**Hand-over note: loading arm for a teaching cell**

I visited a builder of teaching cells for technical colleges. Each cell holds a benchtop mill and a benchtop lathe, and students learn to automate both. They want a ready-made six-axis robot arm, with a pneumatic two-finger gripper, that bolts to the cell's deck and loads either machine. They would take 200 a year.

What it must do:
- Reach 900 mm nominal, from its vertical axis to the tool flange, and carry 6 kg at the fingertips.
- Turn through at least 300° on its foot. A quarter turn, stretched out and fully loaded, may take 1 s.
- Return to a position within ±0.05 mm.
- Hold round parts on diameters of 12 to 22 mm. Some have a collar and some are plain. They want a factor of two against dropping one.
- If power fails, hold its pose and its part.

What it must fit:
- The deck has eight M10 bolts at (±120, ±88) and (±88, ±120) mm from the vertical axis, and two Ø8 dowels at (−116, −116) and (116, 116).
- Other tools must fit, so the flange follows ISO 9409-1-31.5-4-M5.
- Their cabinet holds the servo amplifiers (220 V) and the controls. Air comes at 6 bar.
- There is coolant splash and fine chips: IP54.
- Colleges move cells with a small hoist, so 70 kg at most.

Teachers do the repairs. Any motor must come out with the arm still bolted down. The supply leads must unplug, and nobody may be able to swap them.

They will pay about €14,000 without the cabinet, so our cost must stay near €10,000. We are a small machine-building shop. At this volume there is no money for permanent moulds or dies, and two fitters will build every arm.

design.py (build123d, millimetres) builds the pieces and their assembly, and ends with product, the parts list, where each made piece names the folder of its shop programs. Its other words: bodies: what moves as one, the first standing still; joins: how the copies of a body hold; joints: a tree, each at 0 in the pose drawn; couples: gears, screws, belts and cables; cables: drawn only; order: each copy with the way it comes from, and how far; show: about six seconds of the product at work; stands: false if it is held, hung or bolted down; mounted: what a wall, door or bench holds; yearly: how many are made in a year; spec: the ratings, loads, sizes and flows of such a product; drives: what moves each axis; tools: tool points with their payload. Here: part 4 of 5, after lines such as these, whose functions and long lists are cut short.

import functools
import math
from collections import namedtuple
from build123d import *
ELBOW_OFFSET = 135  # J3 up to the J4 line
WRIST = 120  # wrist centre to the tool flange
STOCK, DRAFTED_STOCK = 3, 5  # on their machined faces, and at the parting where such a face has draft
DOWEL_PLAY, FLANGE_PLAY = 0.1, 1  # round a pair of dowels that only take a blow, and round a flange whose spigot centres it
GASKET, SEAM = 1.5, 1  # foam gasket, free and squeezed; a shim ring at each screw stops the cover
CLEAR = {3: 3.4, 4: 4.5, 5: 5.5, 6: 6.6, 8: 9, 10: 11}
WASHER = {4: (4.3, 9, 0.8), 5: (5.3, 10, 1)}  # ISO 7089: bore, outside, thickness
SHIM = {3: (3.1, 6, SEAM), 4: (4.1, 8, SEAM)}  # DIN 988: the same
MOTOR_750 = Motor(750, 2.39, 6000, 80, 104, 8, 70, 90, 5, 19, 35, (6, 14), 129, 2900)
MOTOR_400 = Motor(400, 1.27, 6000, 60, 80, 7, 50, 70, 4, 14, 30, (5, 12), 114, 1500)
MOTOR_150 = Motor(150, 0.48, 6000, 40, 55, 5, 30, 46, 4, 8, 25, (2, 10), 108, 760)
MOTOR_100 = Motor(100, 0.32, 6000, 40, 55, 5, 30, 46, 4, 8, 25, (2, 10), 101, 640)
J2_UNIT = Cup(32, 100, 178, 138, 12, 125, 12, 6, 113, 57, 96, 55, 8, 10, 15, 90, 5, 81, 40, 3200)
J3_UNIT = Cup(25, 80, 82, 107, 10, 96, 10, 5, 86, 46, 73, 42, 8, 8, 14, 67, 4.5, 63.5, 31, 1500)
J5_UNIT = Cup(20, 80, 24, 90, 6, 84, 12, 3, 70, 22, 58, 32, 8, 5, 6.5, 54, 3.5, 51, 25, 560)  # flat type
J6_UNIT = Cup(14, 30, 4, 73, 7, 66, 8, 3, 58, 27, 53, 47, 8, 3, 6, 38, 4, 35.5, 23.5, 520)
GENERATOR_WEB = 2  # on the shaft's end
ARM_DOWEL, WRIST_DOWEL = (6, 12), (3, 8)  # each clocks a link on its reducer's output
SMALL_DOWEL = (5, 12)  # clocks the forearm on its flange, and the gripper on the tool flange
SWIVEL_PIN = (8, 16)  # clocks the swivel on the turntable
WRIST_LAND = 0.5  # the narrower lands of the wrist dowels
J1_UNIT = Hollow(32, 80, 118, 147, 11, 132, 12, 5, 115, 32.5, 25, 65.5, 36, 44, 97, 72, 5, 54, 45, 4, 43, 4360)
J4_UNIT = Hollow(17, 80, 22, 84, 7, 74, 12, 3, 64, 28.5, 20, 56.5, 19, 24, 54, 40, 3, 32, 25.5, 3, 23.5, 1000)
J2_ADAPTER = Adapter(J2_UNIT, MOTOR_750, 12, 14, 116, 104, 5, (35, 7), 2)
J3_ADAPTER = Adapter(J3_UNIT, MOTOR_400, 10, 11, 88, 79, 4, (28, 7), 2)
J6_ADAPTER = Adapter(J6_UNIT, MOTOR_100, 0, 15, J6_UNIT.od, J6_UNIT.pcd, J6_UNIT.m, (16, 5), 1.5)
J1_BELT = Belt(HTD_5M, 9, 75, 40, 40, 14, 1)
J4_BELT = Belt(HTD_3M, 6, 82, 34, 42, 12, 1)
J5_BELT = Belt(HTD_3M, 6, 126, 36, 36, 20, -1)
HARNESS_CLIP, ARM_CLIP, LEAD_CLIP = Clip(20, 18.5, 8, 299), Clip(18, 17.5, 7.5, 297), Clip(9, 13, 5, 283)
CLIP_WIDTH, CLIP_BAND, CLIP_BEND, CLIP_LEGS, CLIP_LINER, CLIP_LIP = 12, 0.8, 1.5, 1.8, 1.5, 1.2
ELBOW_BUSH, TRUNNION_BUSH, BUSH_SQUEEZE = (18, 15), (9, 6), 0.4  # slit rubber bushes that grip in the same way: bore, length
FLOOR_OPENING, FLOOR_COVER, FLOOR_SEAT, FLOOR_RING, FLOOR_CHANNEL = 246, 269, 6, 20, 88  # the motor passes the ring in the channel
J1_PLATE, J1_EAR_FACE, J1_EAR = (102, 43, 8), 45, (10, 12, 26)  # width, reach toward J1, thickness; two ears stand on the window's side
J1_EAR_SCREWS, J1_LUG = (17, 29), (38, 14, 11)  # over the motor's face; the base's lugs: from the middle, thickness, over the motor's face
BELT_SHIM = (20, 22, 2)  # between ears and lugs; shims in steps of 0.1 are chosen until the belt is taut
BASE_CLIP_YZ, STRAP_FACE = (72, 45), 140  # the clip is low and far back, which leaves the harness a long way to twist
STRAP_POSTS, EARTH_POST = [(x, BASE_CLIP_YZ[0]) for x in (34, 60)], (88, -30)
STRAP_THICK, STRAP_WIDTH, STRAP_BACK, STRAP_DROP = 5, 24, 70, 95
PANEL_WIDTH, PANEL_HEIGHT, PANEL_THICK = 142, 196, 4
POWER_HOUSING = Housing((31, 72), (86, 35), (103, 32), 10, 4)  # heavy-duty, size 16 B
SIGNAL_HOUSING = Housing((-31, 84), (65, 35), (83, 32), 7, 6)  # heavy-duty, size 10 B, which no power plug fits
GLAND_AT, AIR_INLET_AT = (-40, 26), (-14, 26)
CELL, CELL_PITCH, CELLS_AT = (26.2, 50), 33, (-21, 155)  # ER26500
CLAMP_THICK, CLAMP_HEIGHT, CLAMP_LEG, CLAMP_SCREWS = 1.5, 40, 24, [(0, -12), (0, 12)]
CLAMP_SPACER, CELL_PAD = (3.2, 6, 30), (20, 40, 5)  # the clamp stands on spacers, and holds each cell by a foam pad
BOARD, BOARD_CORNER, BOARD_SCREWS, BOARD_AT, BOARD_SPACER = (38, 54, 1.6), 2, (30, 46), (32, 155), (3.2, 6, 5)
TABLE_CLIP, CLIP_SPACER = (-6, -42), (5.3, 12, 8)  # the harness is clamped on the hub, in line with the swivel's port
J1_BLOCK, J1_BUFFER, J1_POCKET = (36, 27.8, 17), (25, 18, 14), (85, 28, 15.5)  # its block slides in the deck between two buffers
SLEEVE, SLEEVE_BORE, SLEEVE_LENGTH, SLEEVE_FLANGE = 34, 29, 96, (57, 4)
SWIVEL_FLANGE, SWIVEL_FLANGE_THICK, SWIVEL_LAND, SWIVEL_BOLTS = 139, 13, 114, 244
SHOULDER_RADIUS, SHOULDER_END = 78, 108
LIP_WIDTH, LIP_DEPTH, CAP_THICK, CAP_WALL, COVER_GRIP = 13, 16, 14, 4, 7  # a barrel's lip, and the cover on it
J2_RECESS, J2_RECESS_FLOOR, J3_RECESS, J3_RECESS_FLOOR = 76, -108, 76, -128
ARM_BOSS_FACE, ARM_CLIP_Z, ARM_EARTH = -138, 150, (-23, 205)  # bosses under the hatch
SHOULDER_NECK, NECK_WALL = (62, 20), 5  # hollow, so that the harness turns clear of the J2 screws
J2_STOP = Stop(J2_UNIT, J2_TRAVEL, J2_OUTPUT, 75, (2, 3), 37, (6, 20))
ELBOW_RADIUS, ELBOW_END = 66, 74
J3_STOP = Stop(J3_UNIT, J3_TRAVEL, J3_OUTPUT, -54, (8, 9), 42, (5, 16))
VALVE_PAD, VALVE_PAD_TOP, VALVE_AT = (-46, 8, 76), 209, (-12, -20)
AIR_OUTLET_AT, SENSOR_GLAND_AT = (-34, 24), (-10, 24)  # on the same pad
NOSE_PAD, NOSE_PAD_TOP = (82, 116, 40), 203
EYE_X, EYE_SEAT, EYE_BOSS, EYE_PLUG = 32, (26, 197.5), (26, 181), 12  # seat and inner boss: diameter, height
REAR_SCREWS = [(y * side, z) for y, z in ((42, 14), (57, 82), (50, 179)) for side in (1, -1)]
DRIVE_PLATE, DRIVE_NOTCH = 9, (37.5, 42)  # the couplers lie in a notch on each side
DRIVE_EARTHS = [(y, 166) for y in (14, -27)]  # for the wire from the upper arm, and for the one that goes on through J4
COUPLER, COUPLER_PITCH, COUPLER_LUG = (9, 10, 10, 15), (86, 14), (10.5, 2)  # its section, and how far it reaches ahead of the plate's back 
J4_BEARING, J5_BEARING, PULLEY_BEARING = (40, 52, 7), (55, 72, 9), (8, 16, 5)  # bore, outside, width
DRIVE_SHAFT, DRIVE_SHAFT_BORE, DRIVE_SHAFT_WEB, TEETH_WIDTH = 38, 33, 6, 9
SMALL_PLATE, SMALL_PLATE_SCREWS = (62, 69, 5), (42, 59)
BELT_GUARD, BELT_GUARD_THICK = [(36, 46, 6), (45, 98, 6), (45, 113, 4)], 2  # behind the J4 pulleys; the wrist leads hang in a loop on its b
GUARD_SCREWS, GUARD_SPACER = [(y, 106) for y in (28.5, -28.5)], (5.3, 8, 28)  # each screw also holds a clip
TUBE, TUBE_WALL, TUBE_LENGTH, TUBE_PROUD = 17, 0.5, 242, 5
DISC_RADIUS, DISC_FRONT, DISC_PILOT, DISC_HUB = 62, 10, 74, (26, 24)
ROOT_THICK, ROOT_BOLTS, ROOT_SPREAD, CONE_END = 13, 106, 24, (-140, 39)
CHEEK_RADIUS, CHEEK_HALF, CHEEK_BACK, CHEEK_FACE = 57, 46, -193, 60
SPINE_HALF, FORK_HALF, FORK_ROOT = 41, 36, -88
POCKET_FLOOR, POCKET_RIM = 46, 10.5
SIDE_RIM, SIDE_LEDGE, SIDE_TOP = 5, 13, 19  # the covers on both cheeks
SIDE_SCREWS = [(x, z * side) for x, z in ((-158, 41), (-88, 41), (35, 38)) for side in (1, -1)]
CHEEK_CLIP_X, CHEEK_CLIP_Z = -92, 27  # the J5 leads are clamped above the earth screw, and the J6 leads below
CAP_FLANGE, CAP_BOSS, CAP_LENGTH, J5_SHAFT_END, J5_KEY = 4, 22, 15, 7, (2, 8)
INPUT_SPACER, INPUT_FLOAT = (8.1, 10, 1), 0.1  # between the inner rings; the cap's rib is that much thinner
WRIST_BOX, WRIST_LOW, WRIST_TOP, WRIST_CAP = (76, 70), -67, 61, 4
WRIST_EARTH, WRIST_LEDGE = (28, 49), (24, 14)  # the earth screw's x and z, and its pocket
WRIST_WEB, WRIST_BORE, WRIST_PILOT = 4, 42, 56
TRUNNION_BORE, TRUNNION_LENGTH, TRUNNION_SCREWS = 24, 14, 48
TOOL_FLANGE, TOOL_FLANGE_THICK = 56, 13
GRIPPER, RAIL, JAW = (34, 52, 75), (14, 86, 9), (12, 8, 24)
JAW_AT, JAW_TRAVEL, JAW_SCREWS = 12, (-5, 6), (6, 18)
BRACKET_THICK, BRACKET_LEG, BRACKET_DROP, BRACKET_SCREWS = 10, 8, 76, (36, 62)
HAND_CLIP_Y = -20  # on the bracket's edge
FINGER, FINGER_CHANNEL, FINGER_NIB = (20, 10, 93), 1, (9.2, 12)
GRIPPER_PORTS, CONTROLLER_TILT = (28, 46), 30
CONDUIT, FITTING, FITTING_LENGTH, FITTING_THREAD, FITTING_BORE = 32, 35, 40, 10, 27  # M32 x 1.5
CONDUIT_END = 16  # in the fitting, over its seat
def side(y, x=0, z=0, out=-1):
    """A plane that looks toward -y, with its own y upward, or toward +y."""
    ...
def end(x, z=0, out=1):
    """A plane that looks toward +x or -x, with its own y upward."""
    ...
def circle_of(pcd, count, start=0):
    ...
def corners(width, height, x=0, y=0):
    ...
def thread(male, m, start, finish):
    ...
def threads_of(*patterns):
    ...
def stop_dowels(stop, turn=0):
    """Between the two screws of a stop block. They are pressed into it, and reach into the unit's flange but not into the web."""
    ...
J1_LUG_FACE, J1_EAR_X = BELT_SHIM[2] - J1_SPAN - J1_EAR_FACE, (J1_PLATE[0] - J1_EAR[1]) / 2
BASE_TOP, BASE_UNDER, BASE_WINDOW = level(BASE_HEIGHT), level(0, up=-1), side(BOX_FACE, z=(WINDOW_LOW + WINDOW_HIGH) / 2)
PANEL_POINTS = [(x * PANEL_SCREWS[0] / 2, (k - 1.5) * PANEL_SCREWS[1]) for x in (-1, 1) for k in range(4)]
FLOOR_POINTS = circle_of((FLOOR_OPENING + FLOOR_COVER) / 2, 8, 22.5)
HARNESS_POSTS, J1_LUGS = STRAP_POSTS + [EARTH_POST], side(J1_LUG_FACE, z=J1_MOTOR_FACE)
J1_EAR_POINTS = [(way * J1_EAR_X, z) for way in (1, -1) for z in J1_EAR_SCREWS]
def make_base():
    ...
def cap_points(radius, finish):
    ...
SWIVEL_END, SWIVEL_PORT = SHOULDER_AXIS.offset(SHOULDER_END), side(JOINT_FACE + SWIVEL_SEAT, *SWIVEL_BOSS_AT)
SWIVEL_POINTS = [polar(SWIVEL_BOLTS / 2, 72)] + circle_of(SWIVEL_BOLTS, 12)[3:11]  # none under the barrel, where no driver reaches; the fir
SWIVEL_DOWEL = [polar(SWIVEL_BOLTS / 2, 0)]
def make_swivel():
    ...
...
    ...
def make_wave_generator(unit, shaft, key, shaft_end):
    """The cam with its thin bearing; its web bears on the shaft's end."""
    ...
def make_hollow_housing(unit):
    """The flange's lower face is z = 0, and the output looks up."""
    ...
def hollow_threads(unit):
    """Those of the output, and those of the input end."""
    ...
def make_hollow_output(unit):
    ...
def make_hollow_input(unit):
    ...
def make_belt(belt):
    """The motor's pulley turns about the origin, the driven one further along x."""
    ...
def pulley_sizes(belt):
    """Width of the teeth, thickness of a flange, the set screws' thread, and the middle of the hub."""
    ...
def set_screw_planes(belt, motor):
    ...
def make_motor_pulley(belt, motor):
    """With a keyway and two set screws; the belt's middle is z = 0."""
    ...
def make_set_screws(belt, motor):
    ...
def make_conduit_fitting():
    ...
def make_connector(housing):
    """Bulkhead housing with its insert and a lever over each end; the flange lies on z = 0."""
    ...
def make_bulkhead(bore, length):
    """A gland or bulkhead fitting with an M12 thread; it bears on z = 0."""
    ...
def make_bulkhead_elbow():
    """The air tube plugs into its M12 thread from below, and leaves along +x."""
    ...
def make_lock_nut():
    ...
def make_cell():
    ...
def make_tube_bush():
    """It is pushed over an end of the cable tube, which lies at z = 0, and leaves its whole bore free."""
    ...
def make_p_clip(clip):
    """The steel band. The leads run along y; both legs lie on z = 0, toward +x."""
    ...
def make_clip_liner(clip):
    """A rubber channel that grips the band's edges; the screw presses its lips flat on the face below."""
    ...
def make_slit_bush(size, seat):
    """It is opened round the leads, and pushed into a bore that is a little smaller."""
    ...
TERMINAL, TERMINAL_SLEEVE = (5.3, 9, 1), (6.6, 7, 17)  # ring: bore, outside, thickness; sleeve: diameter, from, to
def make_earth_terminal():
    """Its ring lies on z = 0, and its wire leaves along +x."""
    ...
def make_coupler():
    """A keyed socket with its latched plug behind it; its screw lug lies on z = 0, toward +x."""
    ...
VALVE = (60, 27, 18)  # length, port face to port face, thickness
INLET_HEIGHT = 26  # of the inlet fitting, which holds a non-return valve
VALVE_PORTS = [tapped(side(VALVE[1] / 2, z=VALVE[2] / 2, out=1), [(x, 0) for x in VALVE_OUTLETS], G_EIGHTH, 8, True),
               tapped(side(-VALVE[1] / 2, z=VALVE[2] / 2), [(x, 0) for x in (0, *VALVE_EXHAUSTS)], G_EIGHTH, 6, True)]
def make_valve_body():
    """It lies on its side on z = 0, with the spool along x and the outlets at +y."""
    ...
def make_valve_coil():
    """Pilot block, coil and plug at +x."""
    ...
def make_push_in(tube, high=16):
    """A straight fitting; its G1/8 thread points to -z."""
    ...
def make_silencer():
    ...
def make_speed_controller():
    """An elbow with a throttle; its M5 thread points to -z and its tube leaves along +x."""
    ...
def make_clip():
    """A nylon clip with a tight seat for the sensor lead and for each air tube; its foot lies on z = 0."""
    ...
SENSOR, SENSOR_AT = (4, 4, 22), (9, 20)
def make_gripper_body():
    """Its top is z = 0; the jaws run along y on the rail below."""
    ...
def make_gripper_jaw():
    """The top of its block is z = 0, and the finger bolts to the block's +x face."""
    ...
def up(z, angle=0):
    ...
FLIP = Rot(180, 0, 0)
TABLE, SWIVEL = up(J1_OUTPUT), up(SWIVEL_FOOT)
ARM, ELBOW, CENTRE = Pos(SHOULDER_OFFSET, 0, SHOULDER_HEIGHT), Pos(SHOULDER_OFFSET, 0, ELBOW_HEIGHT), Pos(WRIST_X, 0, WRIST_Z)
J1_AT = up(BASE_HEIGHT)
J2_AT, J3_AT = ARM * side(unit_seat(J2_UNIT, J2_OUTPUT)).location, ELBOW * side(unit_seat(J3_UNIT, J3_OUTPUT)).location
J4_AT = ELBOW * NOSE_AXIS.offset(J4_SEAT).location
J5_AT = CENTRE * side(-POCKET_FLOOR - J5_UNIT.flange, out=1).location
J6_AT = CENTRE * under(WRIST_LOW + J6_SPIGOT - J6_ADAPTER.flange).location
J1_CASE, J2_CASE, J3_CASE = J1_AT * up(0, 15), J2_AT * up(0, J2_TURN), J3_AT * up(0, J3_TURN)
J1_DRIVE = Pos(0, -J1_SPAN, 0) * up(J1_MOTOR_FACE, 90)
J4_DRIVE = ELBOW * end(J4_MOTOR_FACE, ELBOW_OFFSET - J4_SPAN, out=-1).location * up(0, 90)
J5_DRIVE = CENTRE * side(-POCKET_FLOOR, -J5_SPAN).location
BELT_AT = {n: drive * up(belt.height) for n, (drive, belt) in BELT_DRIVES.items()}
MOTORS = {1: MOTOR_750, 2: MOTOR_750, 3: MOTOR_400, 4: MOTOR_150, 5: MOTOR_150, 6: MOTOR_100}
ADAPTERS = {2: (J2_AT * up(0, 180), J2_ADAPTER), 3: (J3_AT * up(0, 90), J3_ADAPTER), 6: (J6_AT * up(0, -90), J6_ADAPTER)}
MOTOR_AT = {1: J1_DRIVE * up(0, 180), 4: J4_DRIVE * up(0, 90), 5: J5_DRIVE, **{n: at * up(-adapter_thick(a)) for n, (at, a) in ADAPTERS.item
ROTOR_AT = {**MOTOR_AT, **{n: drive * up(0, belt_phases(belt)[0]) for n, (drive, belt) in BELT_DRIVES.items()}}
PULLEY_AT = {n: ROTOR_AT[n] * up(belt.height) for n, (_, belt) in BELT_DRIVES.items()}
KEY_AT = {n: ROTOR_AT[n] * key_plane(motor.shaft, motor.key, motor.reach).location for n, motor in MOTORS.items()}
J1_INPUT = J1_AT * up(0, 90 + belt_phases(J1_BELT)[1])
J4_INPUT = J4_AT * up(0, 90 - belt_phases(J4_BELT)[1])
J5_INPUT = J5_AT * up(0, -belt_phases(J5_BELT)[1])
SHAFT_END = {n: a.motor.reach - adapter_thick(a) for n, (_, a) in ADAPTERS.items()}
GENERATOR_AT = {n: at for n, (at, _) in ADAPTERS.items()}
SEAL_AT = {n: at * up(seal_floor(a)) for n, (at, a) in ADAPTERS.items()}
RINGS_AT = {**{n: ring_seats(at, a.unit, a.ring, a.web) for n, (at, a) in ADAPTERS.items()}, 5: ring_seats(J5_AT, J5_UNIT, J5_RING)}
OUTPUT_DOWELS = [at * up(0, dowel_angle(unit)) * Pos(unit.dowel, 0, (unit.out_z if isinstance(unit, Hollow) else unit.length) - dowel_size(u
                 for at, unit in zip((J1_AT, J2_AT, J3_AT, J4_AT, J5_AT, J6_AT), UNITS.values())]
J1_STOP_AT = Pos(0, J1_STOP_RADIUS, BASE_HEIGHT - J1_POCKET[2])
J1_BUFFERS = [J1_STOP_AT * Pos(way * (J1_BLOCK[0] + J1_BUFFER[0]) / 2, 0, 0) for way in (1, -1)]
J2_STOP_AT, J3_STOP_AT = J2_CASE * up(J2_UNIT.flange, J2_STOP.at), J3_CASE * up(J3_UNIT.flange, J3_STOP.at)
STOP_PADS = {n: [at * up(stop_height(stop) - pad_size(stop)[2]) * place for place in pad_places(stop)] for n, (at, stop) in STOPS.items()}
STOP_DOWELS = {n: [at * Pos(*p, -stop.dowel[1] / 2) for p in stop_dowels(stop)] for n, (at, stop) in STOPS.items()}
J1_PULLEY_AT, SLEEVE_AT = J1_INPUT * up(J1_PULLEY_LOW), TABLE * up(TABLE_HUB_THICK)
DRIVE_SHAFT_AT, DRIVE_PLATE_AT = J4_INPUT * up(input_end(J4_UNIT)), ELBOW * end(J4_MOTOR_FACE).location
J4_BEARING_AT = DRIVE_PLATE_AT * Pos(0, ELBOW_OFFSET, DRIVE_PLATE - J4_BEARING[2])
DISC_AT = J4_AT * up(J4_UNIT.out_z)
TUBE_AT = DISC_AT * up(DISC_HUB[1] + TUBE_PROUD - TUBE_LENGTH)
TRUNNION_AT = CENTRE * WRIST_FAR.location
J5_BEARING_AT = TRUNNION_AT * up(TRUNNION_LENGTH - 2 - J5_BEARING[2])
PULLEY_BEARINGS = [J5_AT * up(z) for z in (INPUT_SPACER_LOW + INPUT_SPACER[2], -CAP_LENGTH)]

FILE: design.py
FLANGE_AT, BRACKET_AT = J6_AT * up(J6_UNIT.length), CENTRE * up(-WRIST)
SMALL_DOWELS = [DISC_AT * Pos(*ROOT_DOWEL[0], DISC_FRONT + SMALL_DOWEL[1] / 2) * FLIP, FLANGE_AT * Pos(*TOOL_DOWEL_AT[0], TOOL_FLANGE_THICK - SMALL_DOWEL[1] / 2)]
GRIPPER_AT = BRACKET_AT * up(-BRACKET_THICK)
JAWS = [GRIPPER_AT * up(-GRIPPER[2] - RAIL[2], angle) * Pos(JAW_AT, 0, 0) for angle in (-90, 90)]
FINGERS = [jaw * Pos(JAW[1] / 2, 0, -1) for jaw in JAWS]
GRIP_AT = GRIPPER_AT * up(FINGER_NIB[1] / 2 - GRIPPER[2] - RAIL[2] - 1 - FINGER[2])  # between the nibs
CONTROLLERS = [GRIPPER_AT * side(-GRIPPER[1] / 2, z=-z).location * up(0, 180 - CONTROLLER_TILT) for z in GRIPPER_PORTS]

# The faces that covers close; each has a gasket in its seam
FACES = {"panel": BASE_WINDOW.location, "floor": BASE_UNDER.offset(-FLOOR_SEAT).location, "shoulder": SWIVEL * SWIVEL_END.location, "hatch": ARM * HATCH_PLANE.location,
         "elbow": ELBOW * ELBOW_CAP.location, "rear": ELBOW * ELBOW_REAR.location, "near": CENTRE * side(-CHEEK_FACE).location,
         "far": CENTRE * side(CHEEK_FACE, out=1).location, "wrist": CENTRE * up(WRIST_TOP)}
COVER_AT = {name: face * up(SEAM) for name, face in FACES.items()}
GASKET_AT = {name: face * up((SEAM - GASKET) / 2) for name, face in FACES.items()}

PANEL = COVER_AT["panel"]
CONNECTORS = [PANEL * Pos(*on_panel(*housing.at), 0) * up(PANEL_THICK, 90) for housing in HOUSINGS]
PANEL_GLAND, AIR_INLET = (PANEL * Pos(*on_panel(*at), PANEL_THICK) for at in (GLAND_AT, AIR_INLET_AT))
CELLS = [PANEL * Pos(*on_panel(CELLS_AT[0] + x * CELL_PITCH / 2, CELLS_AT[1] - CELL[1] / 2), -CELL[0] / 2) * Rot(-90, 0, 0) for x in (-1, 1)]
CLAMP_AT = PANEL * Pos(*on_panel(*CELLS_AT), -CLAMP_SPACER[2] - CLAMP_THICK)
BOARD_PLACE = PANEL * Pos(*on_panel(*BOARD_AT), -BOARD_SPACER[2]) * Rot(0, 180, 0)
SHOULDER_CAP_AT = ARM * ARM_OUT.location
FITTINGS = [SWIVEL * SWIVEL_PORT.location, SHOULDER_CAP_AT * up(SHOULDER_NECK[1]), ARM * ARM_PORT.location, ELBOW * ELBOW_PORT.location]
VALVE_PLACE = ELBOW * Pos(*VALVE_AT, 0) * up(VALVE_PAD_TOP, -90)
OUTLETS, (INLET, *EXHAUSTS) = ([VALVE_PLACE * ports.plane.location * Pos(*p, 0) for p in ports.points] for ports in VALVE_PORTS)
AIR_OUTLET, SENSOR_GLAND = ELBOW * Pos(*AIR_OUTLET_AT, 0) * up(VALVE_PAD_TOP, 180), ELBOW * Pos(*SENSOR_GLAND_AT, VALVE_PAD_TOP)
STRAP_AT = Pos(0, BASE_CLIP_YZ[0], STRAP_FACE - STRAP_THICK)
BELT_SHIMS = [J1_LUGS.location * Pos(way * J1_EAR_X, sum(J1_EAR_SCREWS) / 2) * up(0, 90 - 90 * way) for way in (1, -1)]
BASE_CLIP_AT, ARM_CLIP_AT = STRAP_AT * STRAP_LEG.location, ARM * ARM_BOSS_PLANE.location * Pos(0, -ARM_CLIP_Z)
TABLE_CLIP_AT = SLEEVE_AT * Pos(*TABLE_CLIP) * up(CLIP_SPACER[2], -90)
BELT_GUARD_AT, EYE_AT = DRIVE_PLATE_AT * up(-GUARD_SPACER[2] - BELT_GUARD_THICK), ELBOW * Pos(EYE_X, 0, EYE_SEAT[1])
GUARD_CLIPS = [BELT_GUARD_AT * Pos(y, z) * FLIP * up(0, 180 * (y > 0)) * Pos(-LEAD_CLIP.screw, 0) for y, z in GUARD_SCREWS]
CHEEK_CLIPS = [CENTRE * side(POCKET_FLOOR, CHEEK_CLIP_X, way * CHEEK_CLIP_Z, 1).location * up(0, 90 * way) for way in (1, -1)]
ELBOW_BUSH_AT, TRUNNION_BUSH_AT = FITTINGS[3] * up(CONDUIT_END - ELBOW_BUSH[1]), TRUNNION_AT * up(TRUNNION_LENGTH - TRUNNION_BUSH[1])
EARTHS = {"base": Pos(*EARTH_POST, STRAP_FACE) * FLIP * up(0, 90), "upper arm": ARM * ARM_BOSS_PLANE.location * Pos(*ARM_BOSSES[1]) * up(0, 90),
          "elbow": DRIVE_PLATE_AT * Pos(*DRIVE_EARTHS[0]) * FLIP * up(0, 180), "forearm": CENTRE * side(POCKET_FLOOR, CHEEK_CLIP_X, out=1).location * up(0, 25),
          "wrist": CENTRE * Pos(WRIST_EARTH[0], 0, 0) * up(WRIST_EARTH[1], 180), "J4": DRIVE_PLATE_AT * Pos(*DRIVE_EARTHS[1]) * FLIP * up(0, 90)}
EARTH_BODY = {name: "elbow" if name == "J4" else name for name in EARTHS}
COUPLERS = [DRIVE_PLATE_AT * Pos(y, z) * FLIP * up(0, 180 * (y > 0)) for y, z in COUPLER_POINTS]
CLIPS = [ELBOW * Pos(*NOSE_CLIP[0], NOSE_PAD_TOP), CENTRE * Pos(*FOREARM_CLIP[0], SPINE_HALF + STOCK - 1),
         BRACKET_AT * Plane((BRACKET_BACK, HAND_CLIP_Y, -BRACKET_THICK / 2), x_dir=(0, 0, 1), z_dir=(-1, 0, 0)).location]

# ================================================================ Screws
# Cap screws are of class 12.9. All screws are set with threadlocker, which also seals the threads that go through a wall.
# The castings are heat treated to T6. On or in aluminium, screws are tightened to 1.2 N m (M3), 2.5 (M4), 5 (M5), 9 (M6), 22 (M8) and 42 (M10):
#   at most 230 MPa under a head, and half of what strips a thread. Three outputs, whose threads are steel, take more within the same 230 MPa:
#   J1 10 N m on washers, J4 1.5 and J5 6. At a friction of 0.15, J1 to J6 then slip at 650, 690, 350, 90, 115 and 56 N m: twice their peak torque or more.
#   Heads that bear on plastics (cable sleeve, tube clips, couplers) take only 0.12 N m (M3) and 0.25 (M4); the threadlocker holds them.
# Machined flanges without a gasket are bedded in sealant. Paint is masked off them, and off the earth posts.
Screws = namedtuple("Screws", "size body places")


def cap_screws(m, length, body, face, points=((0, 0),)):
    """Their heads bear on a face, and their shanks point to its -z."""
    return Screws(("Screw", m, length), body, [face * Pos(*p, 0) for p in points])


def painted_screws(m, length, body, face, points):
    """Cap screws whose heads are painted in the arm's colour once they are tight."""
    return Screws(("Painted screw", m, length), body, [face * Pos(*p, 0) for p in points])


def button_screws(m, length, body, face, points=((0, 0),)):
    return Screws(("Button screw", m, length), body, [face * Pos(*p, 0) for p in points])


def clip_screws(length, body, clip, *places, kind="Button screw"):
    return Screws((kind, 5, length), body, [at * Pos(clip.screw, 0, CLIP_LEGS) for at in places])


def flange_points(unit, stop=None):
    return [p for k, p in enumerate(circle_of(unit.pcd, unit.n, unit_start(unit))) if not (stop and k in stop.screws)]


def motor_screws(n, length, body):
    return cap_screws(MOTORS[n].m, length, body, MOTOR_AT[n] * up(-MOTORS[n].flange) * FLIP, circle_of(MOTORS[n].pcd, 4, 45))


SCREWS = {
    "J1 unit": cap_screws(5, 20, "base", J1_CASE * up(J1_UNIT.flange), flange_points(J1_UNIT)),
    "J1 pulley": cap_screws(4, 12, "J1 input", J1_PULLEY_AT * FLIP, circle_of(J1_UNIT.end_pcd, 6)),
    "J1 motor": motor_screws(1, 16, "base"),
    "J1 plate": cap_screws(5, 25, "base", J1_LUGS.offset(BELT_SHIM[2] + J1_EAR[0]).location, J1_EAR_POINTS),
    "floor": button_screws(4, 10, "base", COVER_AT["floor"] * up(FLOOR_THICK), FLOOR_POINTS),
    "panel": button_screws(4, 12, "base", PANEL * up(PANEL_THICK), PANEL_POINTS),
    "connectors": button_screws(4, 8, "base", PANEL * up(PANEL_THICK + 4), CONNECTOR_POINTS),
    "clamp": cap_screws(3, 35, "base", CLAMP_AT * FLIP, CLAMP_SCREWS),
    "board": cap_screws(3, 10, "base", BOARD_PLACE * up(BOARD[2]), corners(*BOARD_SCREWS)),
    "strap": button_screws(5, 12, "base", STRAP_AT * FLIP, STRAP_POINTS),
    "base clip": clip_screws(8, "base", HARNESS_CLIP, BASE_CLIP_AT),
    "turntable": cap_screws(5, 25, "swivel", SLEEVE_AT * up(WASHER[5][2]), circle_of(J1_UNIT.out_pcd, J1_UNIT.n)),
    "swivel clip": clip_screws(16, "swivel", HARNESS_CLIP, TABLE_CLIP_AT),
    "sleeve": cap_screws(4, 10, "swivel", SLEEVE_AT * up(SLEEVE_FLANGE[1]), SLEEVE_POINTS),
    "swivel": painted_screws(8, 25, "swivel", SWIVEL * up(SWIVEL_FLANGE_THICK), SWIVEL_POINTS),
    "J2 motor": motor_screws(2, 16, "swivel"),
    "J2 generator": cap_screws(6, 16, "J2 rotor", GENERATOR_AT[2] * up(SHAFT_END[2] + GENERATOR_WEB)),
    "J2 adapter": cap_screws(5, 25, "swivel", MOTOR_AT[2] * FLIP, circle_of(J2_ADAPTER.pcd, 4)),
    "J2 unit": cap_screws(6, 25, "swivel", J2_CASE * up(J2_UNIT.flange), flange_points(J2_UNIT, J2_STOP)),
    "J2 stop": cap_screws(6, 55, "swivel", J2_STOP_AT * saddle_floor(J2_STOP).location, stop_holes(J2_STOP)["screws"].points),
    "shoulder cover": painted_screws(4, 16, "swivel", COVER_AT["shoulder"] * up(COVER_GRIP), cap_points(SHOULDER_RADIUS, SHOULDER_END)),
    "J2 output": cap_screws(10, 25, "upper arm", ARM * side(J2_RECESS_FLOOR).location, cup_threads(J2_UNIT).points),
    "J3 output": painted_screws(8, 40, "upper arm", ELBOW * side(J3_RECESS_FLOOR).location, cup_threads(J3_UNIT).points),
    "shoulder cap": cap_screws(4, 12, "upper arm", SHOULDER_CAP_AT * up(CAP_RIM), SHOULDER_CAP_POINTS),
    "hatch": button_screws(4, 10, "upper arm", COVER_AT["hatch"] * up(HATCH_THICK), HATCH_POINTS),
    "arm clip": clip_screws(10, "upper arm", ARM_CLIP, ARM_CLIP_AT),
    "J3 motor": motor_screws(3, 12, "elbow"),
    "J3 generator": cap_screws(5, 12, "J3 rotor", GENERATOR_AT[3] * up(SHAFT_END[3] + GENERATOR_WEB)),
    "J3 adapter": cap_screws(4, 20, "elbow", MOTOR_AT[3] * FLIP, circle_of(J3_ADAPTER.pcd, 4)),
    "J3 unit": cap_screws(5, 20, "elbow", J3_CASE * up(J3_UNIT.flange), flange_points(J3_UNIT, J3_STOP)),
    "J3 stop": cap_screws(5, 40, "elbow", J3_STOP_AT * saddle_floor(J3_STOP).location, stop_holes(J3_STOP)["screws"].points),
    "elbow cover": painted_screws(4, 16, "elbow", COVER_AT["elbow"] * up(COVER_GRIP), cap_points(ELBOW_RADIUS, ELBOW_END)),
    "J4 unit": cap_screws(3, 16, "elbow", J4_AT * up(J4_UNIT.flange), flange_points(J4_UNIT)),
    "drive shaft": cap_screws(3, 10, "J4 input", DRIVE_SHAFT_AT * up(-DRIVE_SHAFT_WEB) * FLIP, circle_of(J4_UNIT.end_pcd, 6)),
    "drive plate": cap_screws(5, 16, "elbow", DRIVE_PLATE_AT * FLIP, from_below(LEDGE_POINTS)),
    "couplers": Screws(("Screw", 3, 8), "elbow", [at * Pos(COUPLER_LUG[0], 0, COUPLER_LUG[1]) for at in COUPLERS]),
    "J4 motor": motor_screws(4, 10, "elbow"),
    "J4 plate": cap_screws(4, 12, "elbow", J4_DRIVE * up(SMALL_PLATE[2] + WASHER[4][2]), SMALL_PLATE_SLOTS),
    "belt guard": clip_screws(40, "elbow", LEAD_CLIP, *GUARD_CLIPS, kind="Screw"),
    "rear cover": painted_screws(4, 16, "elbow", COVER_AT["rear"] * up(COVER_GRIP), REAR_SCREWS),
    "valve": cap_screws(3, 25, "elbow", ELBOW * up(VALVE_PAD_TOP + VALVE[2]), VALVE_POINTS),
    "nose clip": button_screws(4, 8, "elbow", CLIPS[0] * up(2)),
    "J4 output": cap_screws(3, 16, "forearm", DISC_AT * up(DISC_SPIGOT), circle_of(J4_UNIT.out_pcd, J4_UNIT.n)),
    "forearm": painted_screws(5, 25, "forearm", DISC_AT * up(DISC_FRONT + ROOT_THICK), ROOT_POINTS),
    "J5 unit": cap_screws(3, 16, "forearm", J5_AT * up(-CAP_FLANGE) * FLIP, flange_points(J5_UNIT)),
    "J5 generator": cap_screws(3, 8, "J5 input", J5_INPUT * up(J5_SHAFT_END + GENERATOR_WEB)),
    "J5 motor": motor_screws(5, 10, "forearm"),
    "J5 plate": cap_screws(4, 12, "forearm", J5_DRIVE * up(SMALL_PLATE[2] + WASHER[4][2]), SMALL_PLATE_SLOTS),
    "near cover": painted_screws(3, 10, "forearm", COVER_AT["near"] * up(SIDE_RIM - 1), SIDE_SCREWS),
    "far cover": painted_screws(3, 10, "forearm", COVER_AT["far"] * up(SIDE_RIM - 1), SIDE_SCREWS),
    "forearm clip": button_screws(4, 8, "forearm", CLIPS[1] * up(2)),
    "cheek clips": clip_screws(10, "forearm", LEAD_CLIP, *CHEEK_CLIPS),
    "J5 output": cap_screws(5, 10, "wrist", J5_AT * up(J5_UNIT.length + WRIST_WEB), J5_POINTS),
    "trunnion": cap_screws(3, 25, "wrist", TRUNNION_AT * up(TRUNNION_LENGTH), TRUNNION_POINTS),
    "J6 motor": motor_screws(6, 12, "wrist"),
    "J6 generator": cap_screws(3, 8, "J6 rotor", GENERATOR_AT[6] * up(SHAFT_END[6] + GENERATOR_WEB)),
    "J6 holders": painted_screws(3, 12, "wrist", J6_AT * up(J6_UNIT.flange), J6_HOLDERS),
    "J6 unit": painted_screws(3, 30, "wrist", J6_AT * up(J6_UNIT.flange), flange_points(J6_UNIT)),
    "wrist cap": painted_screws(3, 8, "wrist", COVER_AT["wrist"] * up(WRIST_CAP - 2), WRIST_CAP_POINTS),
    "tool flange": cap_screws(3, 8, "hand", FLANGE_AT * up(TOOL_BASE - 3.5), cup_threads(J6_UNIT).points),
    "bracket": cap_screws(5, 10, "hand", GRIPPER_AT * up(5.5) * FLIP, TOOL_POINTS),
    "gripper": cap_screws(5, 16, "hand", BRACKET_AT * end(BRACKET_FRONT).location, BRACKET_POINTS),
    "hand clip": button_screws(4, 8, "hand", CLIPS[2] * up(2)),
    "near finger": cap_screws(4, 12, "near jaw", FINGERS[0] * end(FINGER_BACK - 4).location, FINGER_POINTS),
    "far finger": cap_screws(4, 12, "far jaw", FINGERS[1] * end(FINGER_BACK - 4).location, FINGER_POINTS),
    **{f"{name} earth": button_screws(5, 8, EARTH_BODY[name], at * up(TERMINAL[2])) for name, at in EARTHS.items()},
}


def screw_name(size):
    return "{} M{}x{}".format(*size)


def all_screws(m, length, kind="Screw"):
    """Every screw of one size, in its place."""
    screw = make_screw((kind, m, length))
    return [place * screw for group in SCREWS.values() if group.size == (kind, m, length) for place in group.places]


def screw_copies(purpose):
    size, names = SCREWS[purpose].size, list(SCREWS)
    before = sum(len(SCREWS[name].places) for name in names[:names.index(purpose)] if SCREWS[name].size == size)
    return [f"{screw_name(size)}-{before + k + 1}" for k in range(len(SCREWS[purpose].places))]


# A washer under each screw in a slot and on the J1 output, and a shim ring in each hole of a gasket
WASHERS = {purpose: [place * up(-WASHER[SCREWS[purpose].size[1]][2]) for place in SCREWS[purpose].places] for purpose in ("turntable", "J4 plate", "J5 plate")}
SHIMS = {purpose: [FACES[purpose.split()[0]] * Pos(*p) for p in points] for purpose, points in {
    "panel": PANEL_POINTS, "floor": FLOOR_POINTS, "shoulder cover": cap_points(SHOULDER_RADIUS, SHOULDER_END), "hatch": HATCH_POINTS, "elbow cover": cap_points(ELBOW_RADIUS, ELBOW_END),
    "rear cover": REAR_SCREWS, "near cover": SIDE_SCREWS, "far cover": SIDE_SCREWS, "wrist cap": WRIST_CAP_POINTS}.items()}
RINGS = {"Washer": WASHERS, "Shim ring": SHIMS}


def ring_places(kind, m):
    return [place for purpose, places in RINGS[kind].items() if SCREWS[purpose].size[1] == m for place in places]


def ring_copies(kind, purpose):
    m, names = SCREWS[purpose].size[1], list(RINGS[kind])
    before = sum(len(RINGS[kind][name]) for name in names[:names.index(purpose)] if SCREWS[name].size[1] == m)
    return [f"{kind} M{m}-{before + k + 1}" for k in range(len(RINGS[kind][purpose]))]


def each(places, piece):
    return [place * piece for place in places]


if __name__ == "__main__":
    large, small = [MOTOR_AT[n] for n in (1, 2)], [MOTOR_AT[n] for n in (4, 5)]
    assembly = Compound(children=[
        Location() * make_base(),  # Base-1
        TABLE * make_turntable(),  # Turntable-1
        SWIVEL * make_swivel(),  # Swivel-1
        ARM * make_upper_arm(),  # Upper arm-1
        ELBOW * make_elbow_housing(),  # Elbow housing-1
        DISC_AT * make_forearm_flange(),  # Forearm flange-1
        CENTRE * make_forearm(),  # Forearm-1
        CENTRE * make_wrist_housing(),  # Wrist housing-1
        FLANGE_AT * make_tool_flange(),  # Tool flange-1
        PANEL * make_connector_panel(),  # Connector panel-1
        COVER_AT["floor"] * make_floor_cover(),  # Floor cover-1
        COVER_AT["shoulder"] * make_shoulder_cover(),  # Shoulder cover-1
        SHOULDER_CAP_AT * make_shoulder_cap(),  # Shoulder cap-1
        COVER_AT["hatch"] * make_hatch_cover(),  # Hatch cover-1
        COVER_AT["elbow"] * make_elbow_cover(),  # Elbow cover-1
        COVER_AT["rear"] * make_rear_cover(),  # Rear cover-1
        *each([COVER_AT["near"], COVER_AT["far"]], make_forearm_cover()),  # Forearm cover
        COVER_AT["wrist"] * make_wrist_cap(),  # Wrist cap-1
        GASKET_AT["panel"] * make_panel_gasket(),  # Panel gasket-1
        GASKET_AT["floor"] * make_floor_gasket(),  # Floor gasket-1
        GASKET_AT["shoulder"] * make_shoulder_gasket(),  # Shoulder gasket-1
        GASKET_AT["hatch"] * make_hatch_gasket(),  # Hatch gasket-1
        GASKET_AT["elbow"] * make_elbow_gasket(),  # Elbow gasket-1
        GASKET_AT["rear"] * make_rear_gasket(),  # Rear gasket-1
        *each([GASKET_AT["near"], GASKET_AT["far"]], make_forearm_gasket()),  # Forearm gasket
        GASKET_AT["wrist"] * make_wrist_gasket(),  # Wrist gasket-1
        *each(large, make_motor_stator(MOTOR_750)),  # Large motor stator
        *each(large, make_motor_brake(MOTOR_750)),  # Large motor brake
        *each(large, make_motor_encoder(MOTOR_750)),  # Large motor encoder
        *each([ROTOR_AT[n] for n in (1, 2)], make_motor_rotor(MOTOR_750)),  # Large motor rotor
        MOTOR_AT[3] * make_motor_stator(MOTOR_400),  # Medium motor stator-1
        MOTOR_AT[3] * make_motor_brake(MOTOR_400),  # Medium motor brake-1
        MOTOR_AT[3] * make_motor_encoder(MOTOR_400),  # Medium motor encoder-1

        ROTOR_AT[3] * make_motor_rotor(MOTOR_400),  # Medium motor rotor-1
        *each(small, make_motor_stator(MOTOR_150)),  # Small motor stator
        *each(small, make_motor_brake(MOTOR_150)),  # Small motor brake
        *each(small, make_motor_encoder(MOTOR_150)),  # Small motor encoder
        *each([ROTOR_AT[n] for n in (4, 5)], make_motor_rotor(MOTOR_150)),  # Small motor rotor
        MOTOR_AT[6] * make_motor_stator(MOTOR_100),  # Wrist motor stator-1
        MOTOR_AT[6] * make_motor_brake(MOTOR_100),  # Wrist motor brake-1
        MOTOR_AT[6] * make_motor_encoder(MOTOR_100),  # Wrist motor encoder-1
        ROTOR_AT[6] * make_motor_rotor(MOTOR_100),  # Wrist motor rotor-1
        *each([KEY_AT[n] for n in (1, 2)], make_key(MOTOR_750.key)),  # Large key
        KEY_AT[3] * make_key(MOTOR_400.key),  # Medium key-1
        *each([KEY_AT[n] for n in (4, 5, 6)], make_key(MOTOR_150.key)),  # Small key
        J1_CASE * make_hollow_housing(J1_UNIT),  # J1 reducer housing-1
        J1_AT * make_hollow_output(J1_UNIT),  # J1 reducer output-1
        J1_INPUT * make_hollow_input(J1_UNIT),  # J1 reducer input-1
        J1_PULLEY_AT * make_j1_pulley(),  # J1 pulley-1
        J1_DRIVE * make_large_motor_plate(),  # Large motor plate-1
        *each(BELT_SHIMS, make_belt_shim()),  # Belt shim
        PULLEY_AT[1] * make_motor_pulley(J1_BELT, MOTOR_750),  # J1 motor pulley-1
        PULLEY_AT[1] * make_set_screws(J1_BELT, MOTOR_750),  # J1 set screws-1
        BELT_AT[1] * make_belt(J1_BELT),  # J1 belt-1
        J1_STOP_AT * make_j1_stop_block(),  # J1 stop block-1
        *each(J1_BUFFERS, make_block(*J1_BUFFER)),  # Stop buffer
        *each(OUTPUT_DOWELS[:3], make_diamond_pin(*ARM_DOWEL)),  # Arm dowel
        *each(OUTPUT_DOWELS[3:], make_diamond_pin(*WRIST_DOWEL, WRIST_LAND)),  # Wrist dowel
        SLEEVE_AT * make_cable_sleeve(),  # Cable sleeve-1
        SWIVEL * Pos(*SWIVEL_DOWEL[0], SWIVEL_PIN[1] / 2) * FLIP * make_diamond_pin(*SWIVEL_PIN),  # Swivel dowel-1
        GENERATOR_AT[2] * make_j2_adapter(),  # J2 adapter-1
        SEAL_AT[2] * make_shaft_seal(J2_ADAPTER),  # J2 shaft seal-1
        *each(RINGS_AT[2], make_o_ring(J2_UNIT.pilot, J2_ADAPTER.ring)),  # J2 O-ring
        J2_CASE * make_cup_housing(J2_UNIT, stop_dowels(J2_STOP, J2_STOP.at), J2_STOP.dowel[0] + DOWEL_PLAY),  # J2 reducer housing-1
        J2_AT * make_cup_output(J2_UNIT),  # J2 reducer output-1
        GENERATOR_AT[2] * make_wave_generator(J2_UNIT, MOTOR_750.shaft, MOTOR_750.key, SHAFT_END[2]),  # J2 wave generator-1
        J2_STOP_AT * make_j2_stop_block(),  # J2 stop block-1
        *each(STOP_DOWELS[2], make_dowel(*J2_STOP.dowel)),  # J2 stop dowel
        *each(STOP_PADS[2], make_block(*pad_size(J2_STOP))),  # Stop pad
        GENERATOR_AT[3] * make_j3_adapter(),  # J3 adapter-1
        SEAL_AT[3] * make_shaft_seal(J3_ADAPTER),  # J3 shaft seal-1
        *each(RINGS_AT[3], make_o_ring(J3_UNIT.pilot, J3_ADAPTER.ring)),  # J3 O-ring
        J3_CASE * make_cup_housing(J3_UNIT, stop_dowels(J3_STOP, J3_STOP.at), J3_STOP.dowel[0] + DOWEL_PLAY),  # J3 reducer housing-1
        J3_AT * make_cup_output(J3_UNIT),  # J3 reducer output-1
        GENERATOR_AT[3] * make_wave_generator(J3_UNIT, MOTOR_400.shaft, MOTOR_400.key, SHAFT_END[3]),  # J3 wave generator-1
        J3_STOP_AT * make_j3_stop_block(),  # J3 stop block-1
        *each(STOP_DOWELS[3], make_dowel(*J3_STOP.dowel)),  # J3 stop dowel
        *each(STOP_PADS[3], make_block(*pad_size(J3_STOP))),  # Small stop pad
        J4_AT * make_hollow_housing(J4_UNIT),  # J4 reducer housing-1
        J4_AT * make_hollow_output(J4_UNIT),  # J4 reducer output-1
        J4_INPUT * make_hollow_input(J4_UNIT),  # J4 reducer input-1
        DRIVE_SHAFT_AT * make_j4_drive_shaft(),  # J4 drive shaft-1
        DRIVE_PLATE_AT * make_j4_drive_plate(),  # J4 drive plate-1
        DRIVE_PLATE_AT * Pos(0, ELBOW_OFFSET, DRIVE_PLATE) * make_shaft_guard(),  # Shaft guard-1
        *each(COUPLERS[:2], make_coupler()),  # Power coupler
        *each(COUPLERS[2:], make_coupler()),  # Signal coupler
        J4_BEARING_AT * make_bearing_ring(J4_BEARING, True),  # J4 bearing outer ring-1
        J4_BEARING_AT * make_bearing_ring(J4_BEARING, False),  # J4 bearing inner ring-1
        *each([J4_DRIVE, J5_DRIVE], make_small_motor_plate()),  # Small motor plate
        PULLEY_AT[4] * make_motor_pulley(J4_BELT, MOTOR_150),  # J4 motor pulley-1
        PULLEY_AT[4] * make_set_screws(J4_BELT, MOTOR_150),  # J4 set screws-1
        BELT_AT[4] * make_belt(J4_BELT),  # J4 belt-1
        BELT_GUARD_AT * make_belt_guard(),  # Belt guard-1
        *each([BELT_GUARD_AT * Pos(*p, BELT_GUARD_THICK) for p in GUARD_SCREWS], make_ring(*GUARD_SPACER)),  # Guard spacer
        EYE_AT * make_screw(("Button screw", 10, EYE_PLUG)),  # Eye plug-1
        TUBE_AT * make_cable_tube(),  # Cable tube-1
        *each([TUBE_AT * up(TUBE_LENGTH), TUBE_AT * FLIP], make_tube_bush()),  # Tube bush
        *each(SMALL_DOWELS, make_diamond_pin(*SMALL_DOWEL)),  # Small dowel
        J5_AT * make_cup_housing(J5_UNIT),  # J5 reducer housing-1
        J5_AT * make_cup_output(J5_UNIT),  # J5 reducer output-1
        J5_INPUT * make_wave_generator(J5_UNIT, PULLEY_BEARING[0], J5_KEY, J5_SHAFT_END),  # J5 wave generator-1
        J5_AT * make_j5_input_cap(),  # J5 input cap-1
        RINGS_AT[5][0] * make_o_ring(J5_UNIT.pilot, J5_RING),  # J5 O-ring-1
        *each(PULLEY_BEARINGS, make_bearing_ring(PULLEY_BEARING, True)),  # Input bearing outer ring
        *each(PULLEY_BEARINGS, make_bearing_ring(PULLEY_BEARING, False)),  # Input bearing inner ring
        J5_AT * up(INPUT_SPACER_LOW) * make_ring(*INPUT_SPACER),  # Input spacer-1
        J5_INPUT * make_j5_input_shaft(),  # J5 input shaft-1
        J5_INPUT * key_plane(PULLEY_BEARING[0], J5_KEY, J5_SHAFT_END).location * make_key(J5_KEY),  # J5 key-1
        J5_INPUT * up(J5_DISC_LOW) * make_j5_pulley(),  # J5 pulley-1
        PULLEY_AT[5] * make_motor_pulley(J5_BELT, MOTOR_150),  # J5 motor pulley-1
        PULLEY_AT[5] * make_set_screws(J5_BELT, MOTOR_150),  # J5 set screws-1
        BELT_AT[5] * make_belt(J5_BELT),  # J5 belt-1
        TRUNNION_AT * make_trunnion(),  # Trunnion-1
        J5_BEARING_AT * make_bearing_ring(J5_BEARING, True),  # J5 bearing outer ring-1
        J5_BEARING_AT * make_bearing_ring(J5_BEARING, False),  # J5 bearing inner ring-1
        J6_AT * make_j6_adapter(),  # J6 adapter-1
        SEAL_AT[6] * make_shaft_seal(J6_ADAPTER),  # J6 shaft seal-1
        RINGS_AT[6][0] * make_o_ring(J6_UNIT.pilot, J6_ADAPTER.ring),  # J6 O-ring-1
        J6_AT * make_cup_housing(J6_UNIT, J6_HOLDERS, CLEAR[J6_UNIT.m]),  # J6 reducer housing-1
        J6_AT * make_cup_output(J6_UNIT),  # J6 reducer output-1
        GENERATOR_AT[6] * make_wave_generator(J6_UNIT, MOTOR_100.shaft, MOTOR_100.key, SHAFT_END[6]),  # J6 wave generator-1
        BRACKET_AT * make_gripper_bracket(),  # Gripper bracket-1
        GRIPPER_AT * make_gripper_body(),  # Gripper body-1
        *each(JAWS, make_gripper_jaw()),  # Gripper jaw
        *each(FINGERS, make_finger()),  # Finger
        *each([finger * flank for finger in FINGERS for flank in VEE_FLANKS], make_finger_pad()),  # Finger pad
        *each([GRIPPER_AT * Pos(x * SENSOR_AT[0], (GRIPPER[1] - SENSOR[1]) / 2, -SENSOR_AT[1] - SENSOR[2]) for x in (-1, 1)], make_block(*SENSOR)),  # Jaw sensor
        *each(CONTROLLERS, make_speed_controller()),  # Speed controller
        VALVE_PLACE * make_valve_body(),  # Valve body-1
        VALVE_PLACE * make_valve_coil(),  # Valve coil-1
        *each(OUTLETS, make_push_in(4)),  # Outlet fitting
        INLET * make_push_in(6, INLET_HEIGHT),  # Inlet fitting-1
        *each(EXHAUSTS, make_silencer()),  # Silencer
        AIR_OUTLET * make_bulkhead_elbow(),  # Bulkhead elbow-1
        *each(CLIPS, make_clip()),  # Tube clip
        *each(FITTINGS, make_conduit_fitting()),  # Conduit fitting
        CONNECTORS[0] * make_connector(POWER_HOUSING),  # Connector-1
        CONNECTORS[1] * make_connector(SIGNAL_HOUSING),  # Signal connector-1
        *each([PANEL_GLAND, SENSOR_GLAND], make_bulkhead(5.2, 14)),  # Cable gland
        AIR_INLET * make_bulkhead(6.1, 18),  # Air inlet-1
        *each([at * up(-PANEL_THICK) * FLIP for at in (PANEL_GLAND, AIR_INLET)], make_lock_nut()),  # Lock nut
        *each(CELLS, make_cell()),  # Cell
        CLAMP_AT * make_cell_clamp(),  # Cell clamp-1
        *each([CLAMP_AT * Pos(x * CELL_PITCH / 2, 0, CLAMP_THICK) for x in (-1, 1)], make_block(*CELL_PAD)),  # Cell pad
        *each([CLAMP_AT * Pos(*p, CLAMP_THICK) for p in CLAMP_SCREWS], make_ring(*CLAMP_SPACER)),  # Clamp spacer
        *each([PANEL * Pos(*p) * FLIP for p in BOARD_POINTS], make_ring(*BOARD_SPACER)),  # Board spacer
        BOARD_PLACE * make_battery_board(),  # Battery board-1
        STRAP_AT * make_harness_strap(),  # Harness strap-1
        *each([BASE_CLIP_AT, TABLE_CLIP_AT], make_p_clip(HARNESS_CLIP)),  # Harness clip
        *each([BASE_CLIP_AT, TABLE_CLIP_AT], make_clip_liner(HARNESS_CLIP)),  # Harness clip liner
        TABLE_CLIP_AT * Pos(HARNESS_CLIP.screw, 0, -CLIP_SPACER[2]) * make_ring(*CLIP_SPACER),  # Clip spacer-1
        ARM_CLIP_AT * make_p_clip(ARM_CLIP),  # Arm clip-1
        ARM_CLIP_AT * make_clip_liner(ARM_CLIP),  # Arm clip liner-1
        *each(GUARD_CLIPS + CHEEK_CLIPS, make_p_clip(LEAD_CLIP)),  # Lead clip
        *each(GUARD_CLIPS + CHEEK_CLIPS, make_clip_liner(LEAD_CLIP)),  # Lead clip liner
        ELBOW_BUSH_AT * make_slit_bush(ELBOW_BUSH, FITTING_BORE),  # Elbow bush-1
        TRUNNION_BUSH_AT * make_slit_bush(TRUNNION_BUSH, TRUNNION_BORE),  # Trunnion bush-1
        *each(EARTHS.values(), make_earth_terminal()),  # Earth terminal
        *each(ring_places("Washer", 4), make_ring(*WASHER[4])),  # Washer M4
        *each(ring_places("Washer", 5), make_ring(*WASHER[5])),  # Washer M5
        *each(ring_places("Shim ring", 3), make_ring(*SHIM[3])),  # Shim ring M3
        *each(ring_places("Shim ring", 4), make_ring(*SHIM[4])),  # Shim ring M4
        *all_screws(3, 8),  # Screw M3x8
        *all_screws(3, 10),  # Screw M3x10
        *all_screws(3, 16),  # Screw M3x16
        *all_screws(3, 25),  # Screw M3x25
        *all_screws(3, 35),  # Screw M3x35
        *all_screws(4, 10),  # Screw M4x10
        *all_screws(4, 12),  # Screw M4x12
        *all_screws(4, 20),  # Screw M4x20
        *all_screws(5, 10),  # Screw M5x10
        *all_screws(5, 12),  # Screw M5x12
        *all_screws(5, 16),  # Screw M5x16
        *all_screws(5, 20),  # Screw M5x20
        *all_screws(5, 25),  # Screw M5x25
        *all_screws(5, 40),  # Screw M5x40
        *all_screws(6, 16),  # Screw M6x16
        *all_screws(6, 25),  # Screw M6x25
        *all_screws(6, 55),  # Screw M6x55
        *all_screws(10, 25),  # Screw M10x25
        *all_screws(4, 8, "Button screw"),  # Button screw M4x8
        *all_screws(4, 10, "Button screw"),  # Button screw M4x10
        *all_screws(4, 12, "Button screw"),  # Button screw M4x12
        *all_screws(5, 8, "Button screw"),  # Button screw M5x8
        *all_screws(5, 10, "Button screw"),  # Button screw M5x10
        *all_screws(5, 12, "Button screw"),  # Button screw M5x12
        *all_screws(5, 16, "Button screw"),  # Button screw M5x16
        *all_screws(3, 8, "Painted screw"),  # Painted screw M3x8
        *all_screws(3, 10, "Painted screw"),  # Painted screw M3x10
        *all_screws(3, 12, "Painted screw"),  # Painted screw M3x12
        *all_screws(3, 30, "Painted screw"),  # Painted screw M3x30
        *all_screws(4, 16, "Painted screw"),  # Painted screw M4x16
        *all_screws(5, 25, "Painted screw"),  # Painted screw M5x25
        *all_screws(8, 25, "Painted screw"),  # Painted screw M8x25
        *all_screws(8, 40, "Painted screw"),  # Painted screw M8x40
    ])


# ================================================================ The product's lists
def xyz(vector):
    return [round(v, 3) for v in vector]


def normal(frame, way=1):
    return xyz(Plane(frame).z_dir * way)


def copies(*names, count=1):
    return [f"{name}-{k + 1}" for name in names for k in range(count)]


MOTOR_COPY = {1: ("Large", 1), 2: ("Large", 2), 3: ("Medium", 1), 4: ("Small", 1), 5: ("Small", 2), 6: ("Wrist", 1)}


def of_motor(n, *parts):
    size, copy = MOTOR_COPY[n]
    return ["Small key-3" if (n, part) == (6, "key") else f"{size} {part}-{copy}" for part in parts]


def clipped(clip, *numbers):
    return [f"{clip}{part}-{k}" for k in numbers for part in ("", " liner")]


def motor_case(n):
    return of_motor(n, "motor stator", "motor brake", "motor encoder")


def motor_shaft(n):
    return of_motor(n, "motor rotor", "key")


# ---------------------------------------------------------------- Pieces
LIME, BLACK = "#c4d43c paint", "black paint"
CAST, BAR, HARD_BAR = "aluminium A356", "aluminium 6061-T6", "aluminium 7075-T6"
MADE = {
    "Base": (CAST, LIME), "Turntable": (BAR, LIME), "Swivel": (CAST, LIME), "Upper arm": (CAST, LIME), "Elbow housing": (CAST, LIME), "Forearm flange": (BAR, LIME),
    "Forearm": (CAST, LIME), "Wrist housing": (BAR, LIME), "Tool flange": ("steel C45", "blackened steel"),
    "Connector panel": ("mild steel S235", BLACK), "Floor cover": ("mild steel S235", BLACK), "Shoulder cover": (BAR, LIME), "Shoulder cap": (BAR, "#4b5222 paint"),
    "Hatch cover": (BAR, LIME), "Elbow cover": (BAR, LIME), "Rear cover": (CAST, LIME), "Forearm cover": (CAST, LIME), "Wrist cap": (BAR, LIME),
    **{f"{name} gasket": ("foam", "black rubber") for name in ("Panel", "Floor", "Shoulder", "Hatch", "Elbow", "Rear", "Forearm", "Wrist")},
    **{name: (BAR, "aluminium") for name in ("Large motor plate", "Small motor plate", "J2 adapter", "J3 adapter", "J4 drive plate", "J5 input cap")},
    **{name: (HARD_BAR, "aluminium") for name in ("J1 pulley", "J4 drive shaft", "J5 pulley", "Trunnion")},
    **{name: ("steel C45", "blackened steel") for name in ("J1 stop block", "J2 stop block", "J3 stop block", "J5 input shaft")},
    "J6 adapter": (BAR, LIME), "Cable sleeve": ("acetal (POM)", "white plastic"), "Cable tube": ("stainless steel 304", "stainless steel"),
    "Shaft guard": (BAR, "aluminium"), "Finger pad": ("rubber", "black rubber"),
    **{name: ("mild steel S235", "zinc steel") for name in ("Harness strap", "Belt shim", "Belt guard")},
    "Gripper bracket": (BAR, "black anodised"), "Finger": (BAR, "black anodised"), "Cell clamp": ("galvanised steel DX51D", "zinc steel"), "Battery board": ("FR4", "green plastic"),
}


def bought(name, material, finish, grams, threads=None):
    return {"bought": name, "material": material, "finish": finish, "grams": round(grams, 1), **({"threads": threads} if threads else {})}


def male(m, length):
    return [thread(True, m, (0, 0, 0), (0, 0, -length))]


def motor_pieces(size, motor):
    name = f"AC servo motor {motor.watts} W, 220 V, {motor.torque} N m, {motor.rpm} rpm, {motor.frame} frame, with 24 V brake and 23-bit multi-turn encoder"
    return {f"{size} motor stator": bought(name, "aluminium", "black paint", 0.5 * motor.grams), f"{size} motor brake": bought(name, "steel", "dark grey paint", 0.23 * motor.grams),
            f"{size} motor encoder": bought(name, "PA6", "red plastic", 0.07 * motor.grams),
            f"{size} motor rotor": bought(name, "steel", "bright steel", 0.2 * motor.grams, threads_of(end_thread(motor)))}


def key_piece(key):
    return bought(f"parallel key DIN6885 A {key[0]} x {key[0]} x {key[1]}, steel C45", "steel C45", "bright steel", key[0] ** 2 * key[1] * 0.007)


def hollow_pieces(n, unit):
    name = f"strain wave reducer, hollow unit {unit.size}, {unit.ratio} to 1, {unit.torque} N m, bore {unit.bore}, with dowel hole"
    return {f"J{n} reducer housing": bought(name, "alloy steel", "grey steel", 0.7 * unit.grams),
            f"J{n} reducer output": bought(name, "bearing steel", "bright steel", 0.21 * unit.grams, threads_of(hollow_threads(unit)[0])),
            f"J{n} reducer input": bought(name, "alloy steel", "bright steel", 0.09 * unit.grams, threads_of(hollow_threads(unit)[1]))}


def cup_pieces(n, unit, cord, finish="grey steel"):
    name = f"strain wave reducer, cup unit {unit.size} with crossed roller output bearing, {unit.ratio} to 1, {unit.torque} N m, with dowel holes"
    return {f"J{n} reducer housing": bought(name, "alloy steel", finish, 0.58 * unit.grams),
            f"J{n} reducer output": bought(name, "bearing steel", "bright steel", 0.3 * unit.grams, threads_of(cup_threads(unit))),
            f"J{n} wave generator": bought(name, "bearing steel", "bright steel", 0.12 * unit.grams), f"J{n} O-ring": {"bought": f"ORING {unit.pilot}x{cord}"}}


def belt_pieces(n, belt, grams):
    pitch, motor, m = belt.tooth.pitch, MOTORS[n], pulley_sizes(belt)[2]
    pulley = f"timing pulley HTD {pitch}M, {belt.driver} teeth, {belt.width} mm belt, two flanges, bore {motor.shaft}, keyway"
    planes = set_screw_planes(belt, motor)
    return {f"J{n} belt": {**bought(f"timing belt round-tooth {pitch} mm, {belt.width} wide, endless, {belt.teeth * pitch} long, {belt.teeth} teeth", "rubber", "black rubber",
                                    belt.teeth * pitch ** 2 * belt.width / 1200), "flexible": True},
            f"J{n} motor pulley": bought(pulley, "aluminium 6061", "aluminium", grams, [thread(False, m, p.origin, p.offset(6).origin) for p in planes]),
            f"J{n} set screws": bought(pulley, "steel 45H", "black steel", m ** 2 / 25, [thread(True, m, p.origin, p.offset(5).origin) for p in planes])}


def bearing_pieces(n, size, rating, grams, suffix=""):
    name = f"thin section bearing {size[0]} x {size[1]} x {size[2]}, radial, {rating} kN{suffix}"
    return {f"J{n} bearing {ring} ring": bought(name, "bearing steel", "bright steel", grams / 2) for ring in ("outer", "inner")}


def clip_pieces(piece, clip):
    name = f"{'P-clip' if clip == LEAD_CLIP else 'long-legged P-clip'} {clip.d} mm, band {CLIP_WIDTH} wide, rubber-lined steel, M5"
    return {piece: bought(name, "steel", "zinc steel", clip.d / 4 + 2.5), f"{piece} liner": {**bought(name, "rubber", "black rubber", clip.d / 8 + 0.3), "flexible": True}}


GRIPPER_NAME = "pneumatic gripper cylinder, parallel jaws, bore 25, double acting, 22 stroke, 65 N a jaw, with two 24 V reed switches"
VALVE_NAME = "pneumatic solenoid valve 5/2 with in-line plug, G1/8, 24 V DC, 3 W"
PIECES = {
    **{name: {"folder": name.lower().replace(" ", "_"), "material": material, "finish": finish} for name, (material, finish) in MADE.items()},
    **motor_pieces("Large", MOTOR_750), **motor_pieces("Medium", MOTOR_400), **motor_pieces("Small", MOTOR_150), **motor_pieces("Wrist", MOTOR_100),
    "Large key": key_piece(MOTOR_750.key), "Medium key": key_piece(MOTOR_400.key), "Small key": key_piece(MOTOR_150.key),
    **hollow_pieces(1, J1_UNIT), **cup_pieces(2, J2_UNIT, J2_ADAPTER.ring), **cup_pieces(3, J3_UNIT, J3_ADAPTER.ring),
    **hollow_pieces(4, J4_UNIT), **cup_pieces(5, J5_UNIT, J5_RING), **cup_pieces(6, J6_UNIT, J6_ADAPTER.ring, LIME),  # the J6 housing is painted once it is fitted
    **belt_pieces(1, J1_BELT, 115), **belt_pieces(4, J4_BELT, 23), **belt_pieces(5, J5_BELT, 25),
    **bearing_pieces(4, J4_BEARING, 3.4, 34, ", C3 clearance"), **bearing_pieces(5, J5_BEARING, 9, 83),
    "Input bearing outer ring": {"bought": "BEARING 688"}, "Input bearing inner ring": {"bought": "BEARING 688"}, "J5 key": key_piece(J5_KEY),
    "Input spacer": bought("ground bearing spacer ring 8 x 10 x 1, steel", "steel", "bright steel", 0.2),
    "Eye plug": {"bought": f"ISO7380 M10x{EYE_PLUG}", "finish": LIME},
    **{f"J{n} shaft seal": bought(f"rotary shaft seal {a.motor.shaft} x {a.seal[0]} x {a.seal[1]}, type A, fkm", "rubber", "black rubber", a.seal[0] / 4) for n, (_, a) in ADAPTERS.items()},
    **{name: bought("hardened diamond locating pin {} x {}, steel, shank m6, head f7".format(*size), "steel", "bright steel", size[0] ** 2 * size[1] * 0.0047)
       for name, size in (("Swivel dowel", SWIVEL_PIN), ("Arm dowel", ARM_DOWEL), ("Small dowel", SMALL_DOWEL), ("Wrist dowel", WRIST_DOWEL))},
    **{name: bought("hardened dowel pin {} m6 x {}, steel, ISO 8734".format(*size), "steel", "bright steel", size[0] ** 2 * size[1] * 0.0062)
       for name, size in (("J2 stop dowel", J2_STOP.dowel), ("J3 stop dowel", J3_STOP.dowel))},
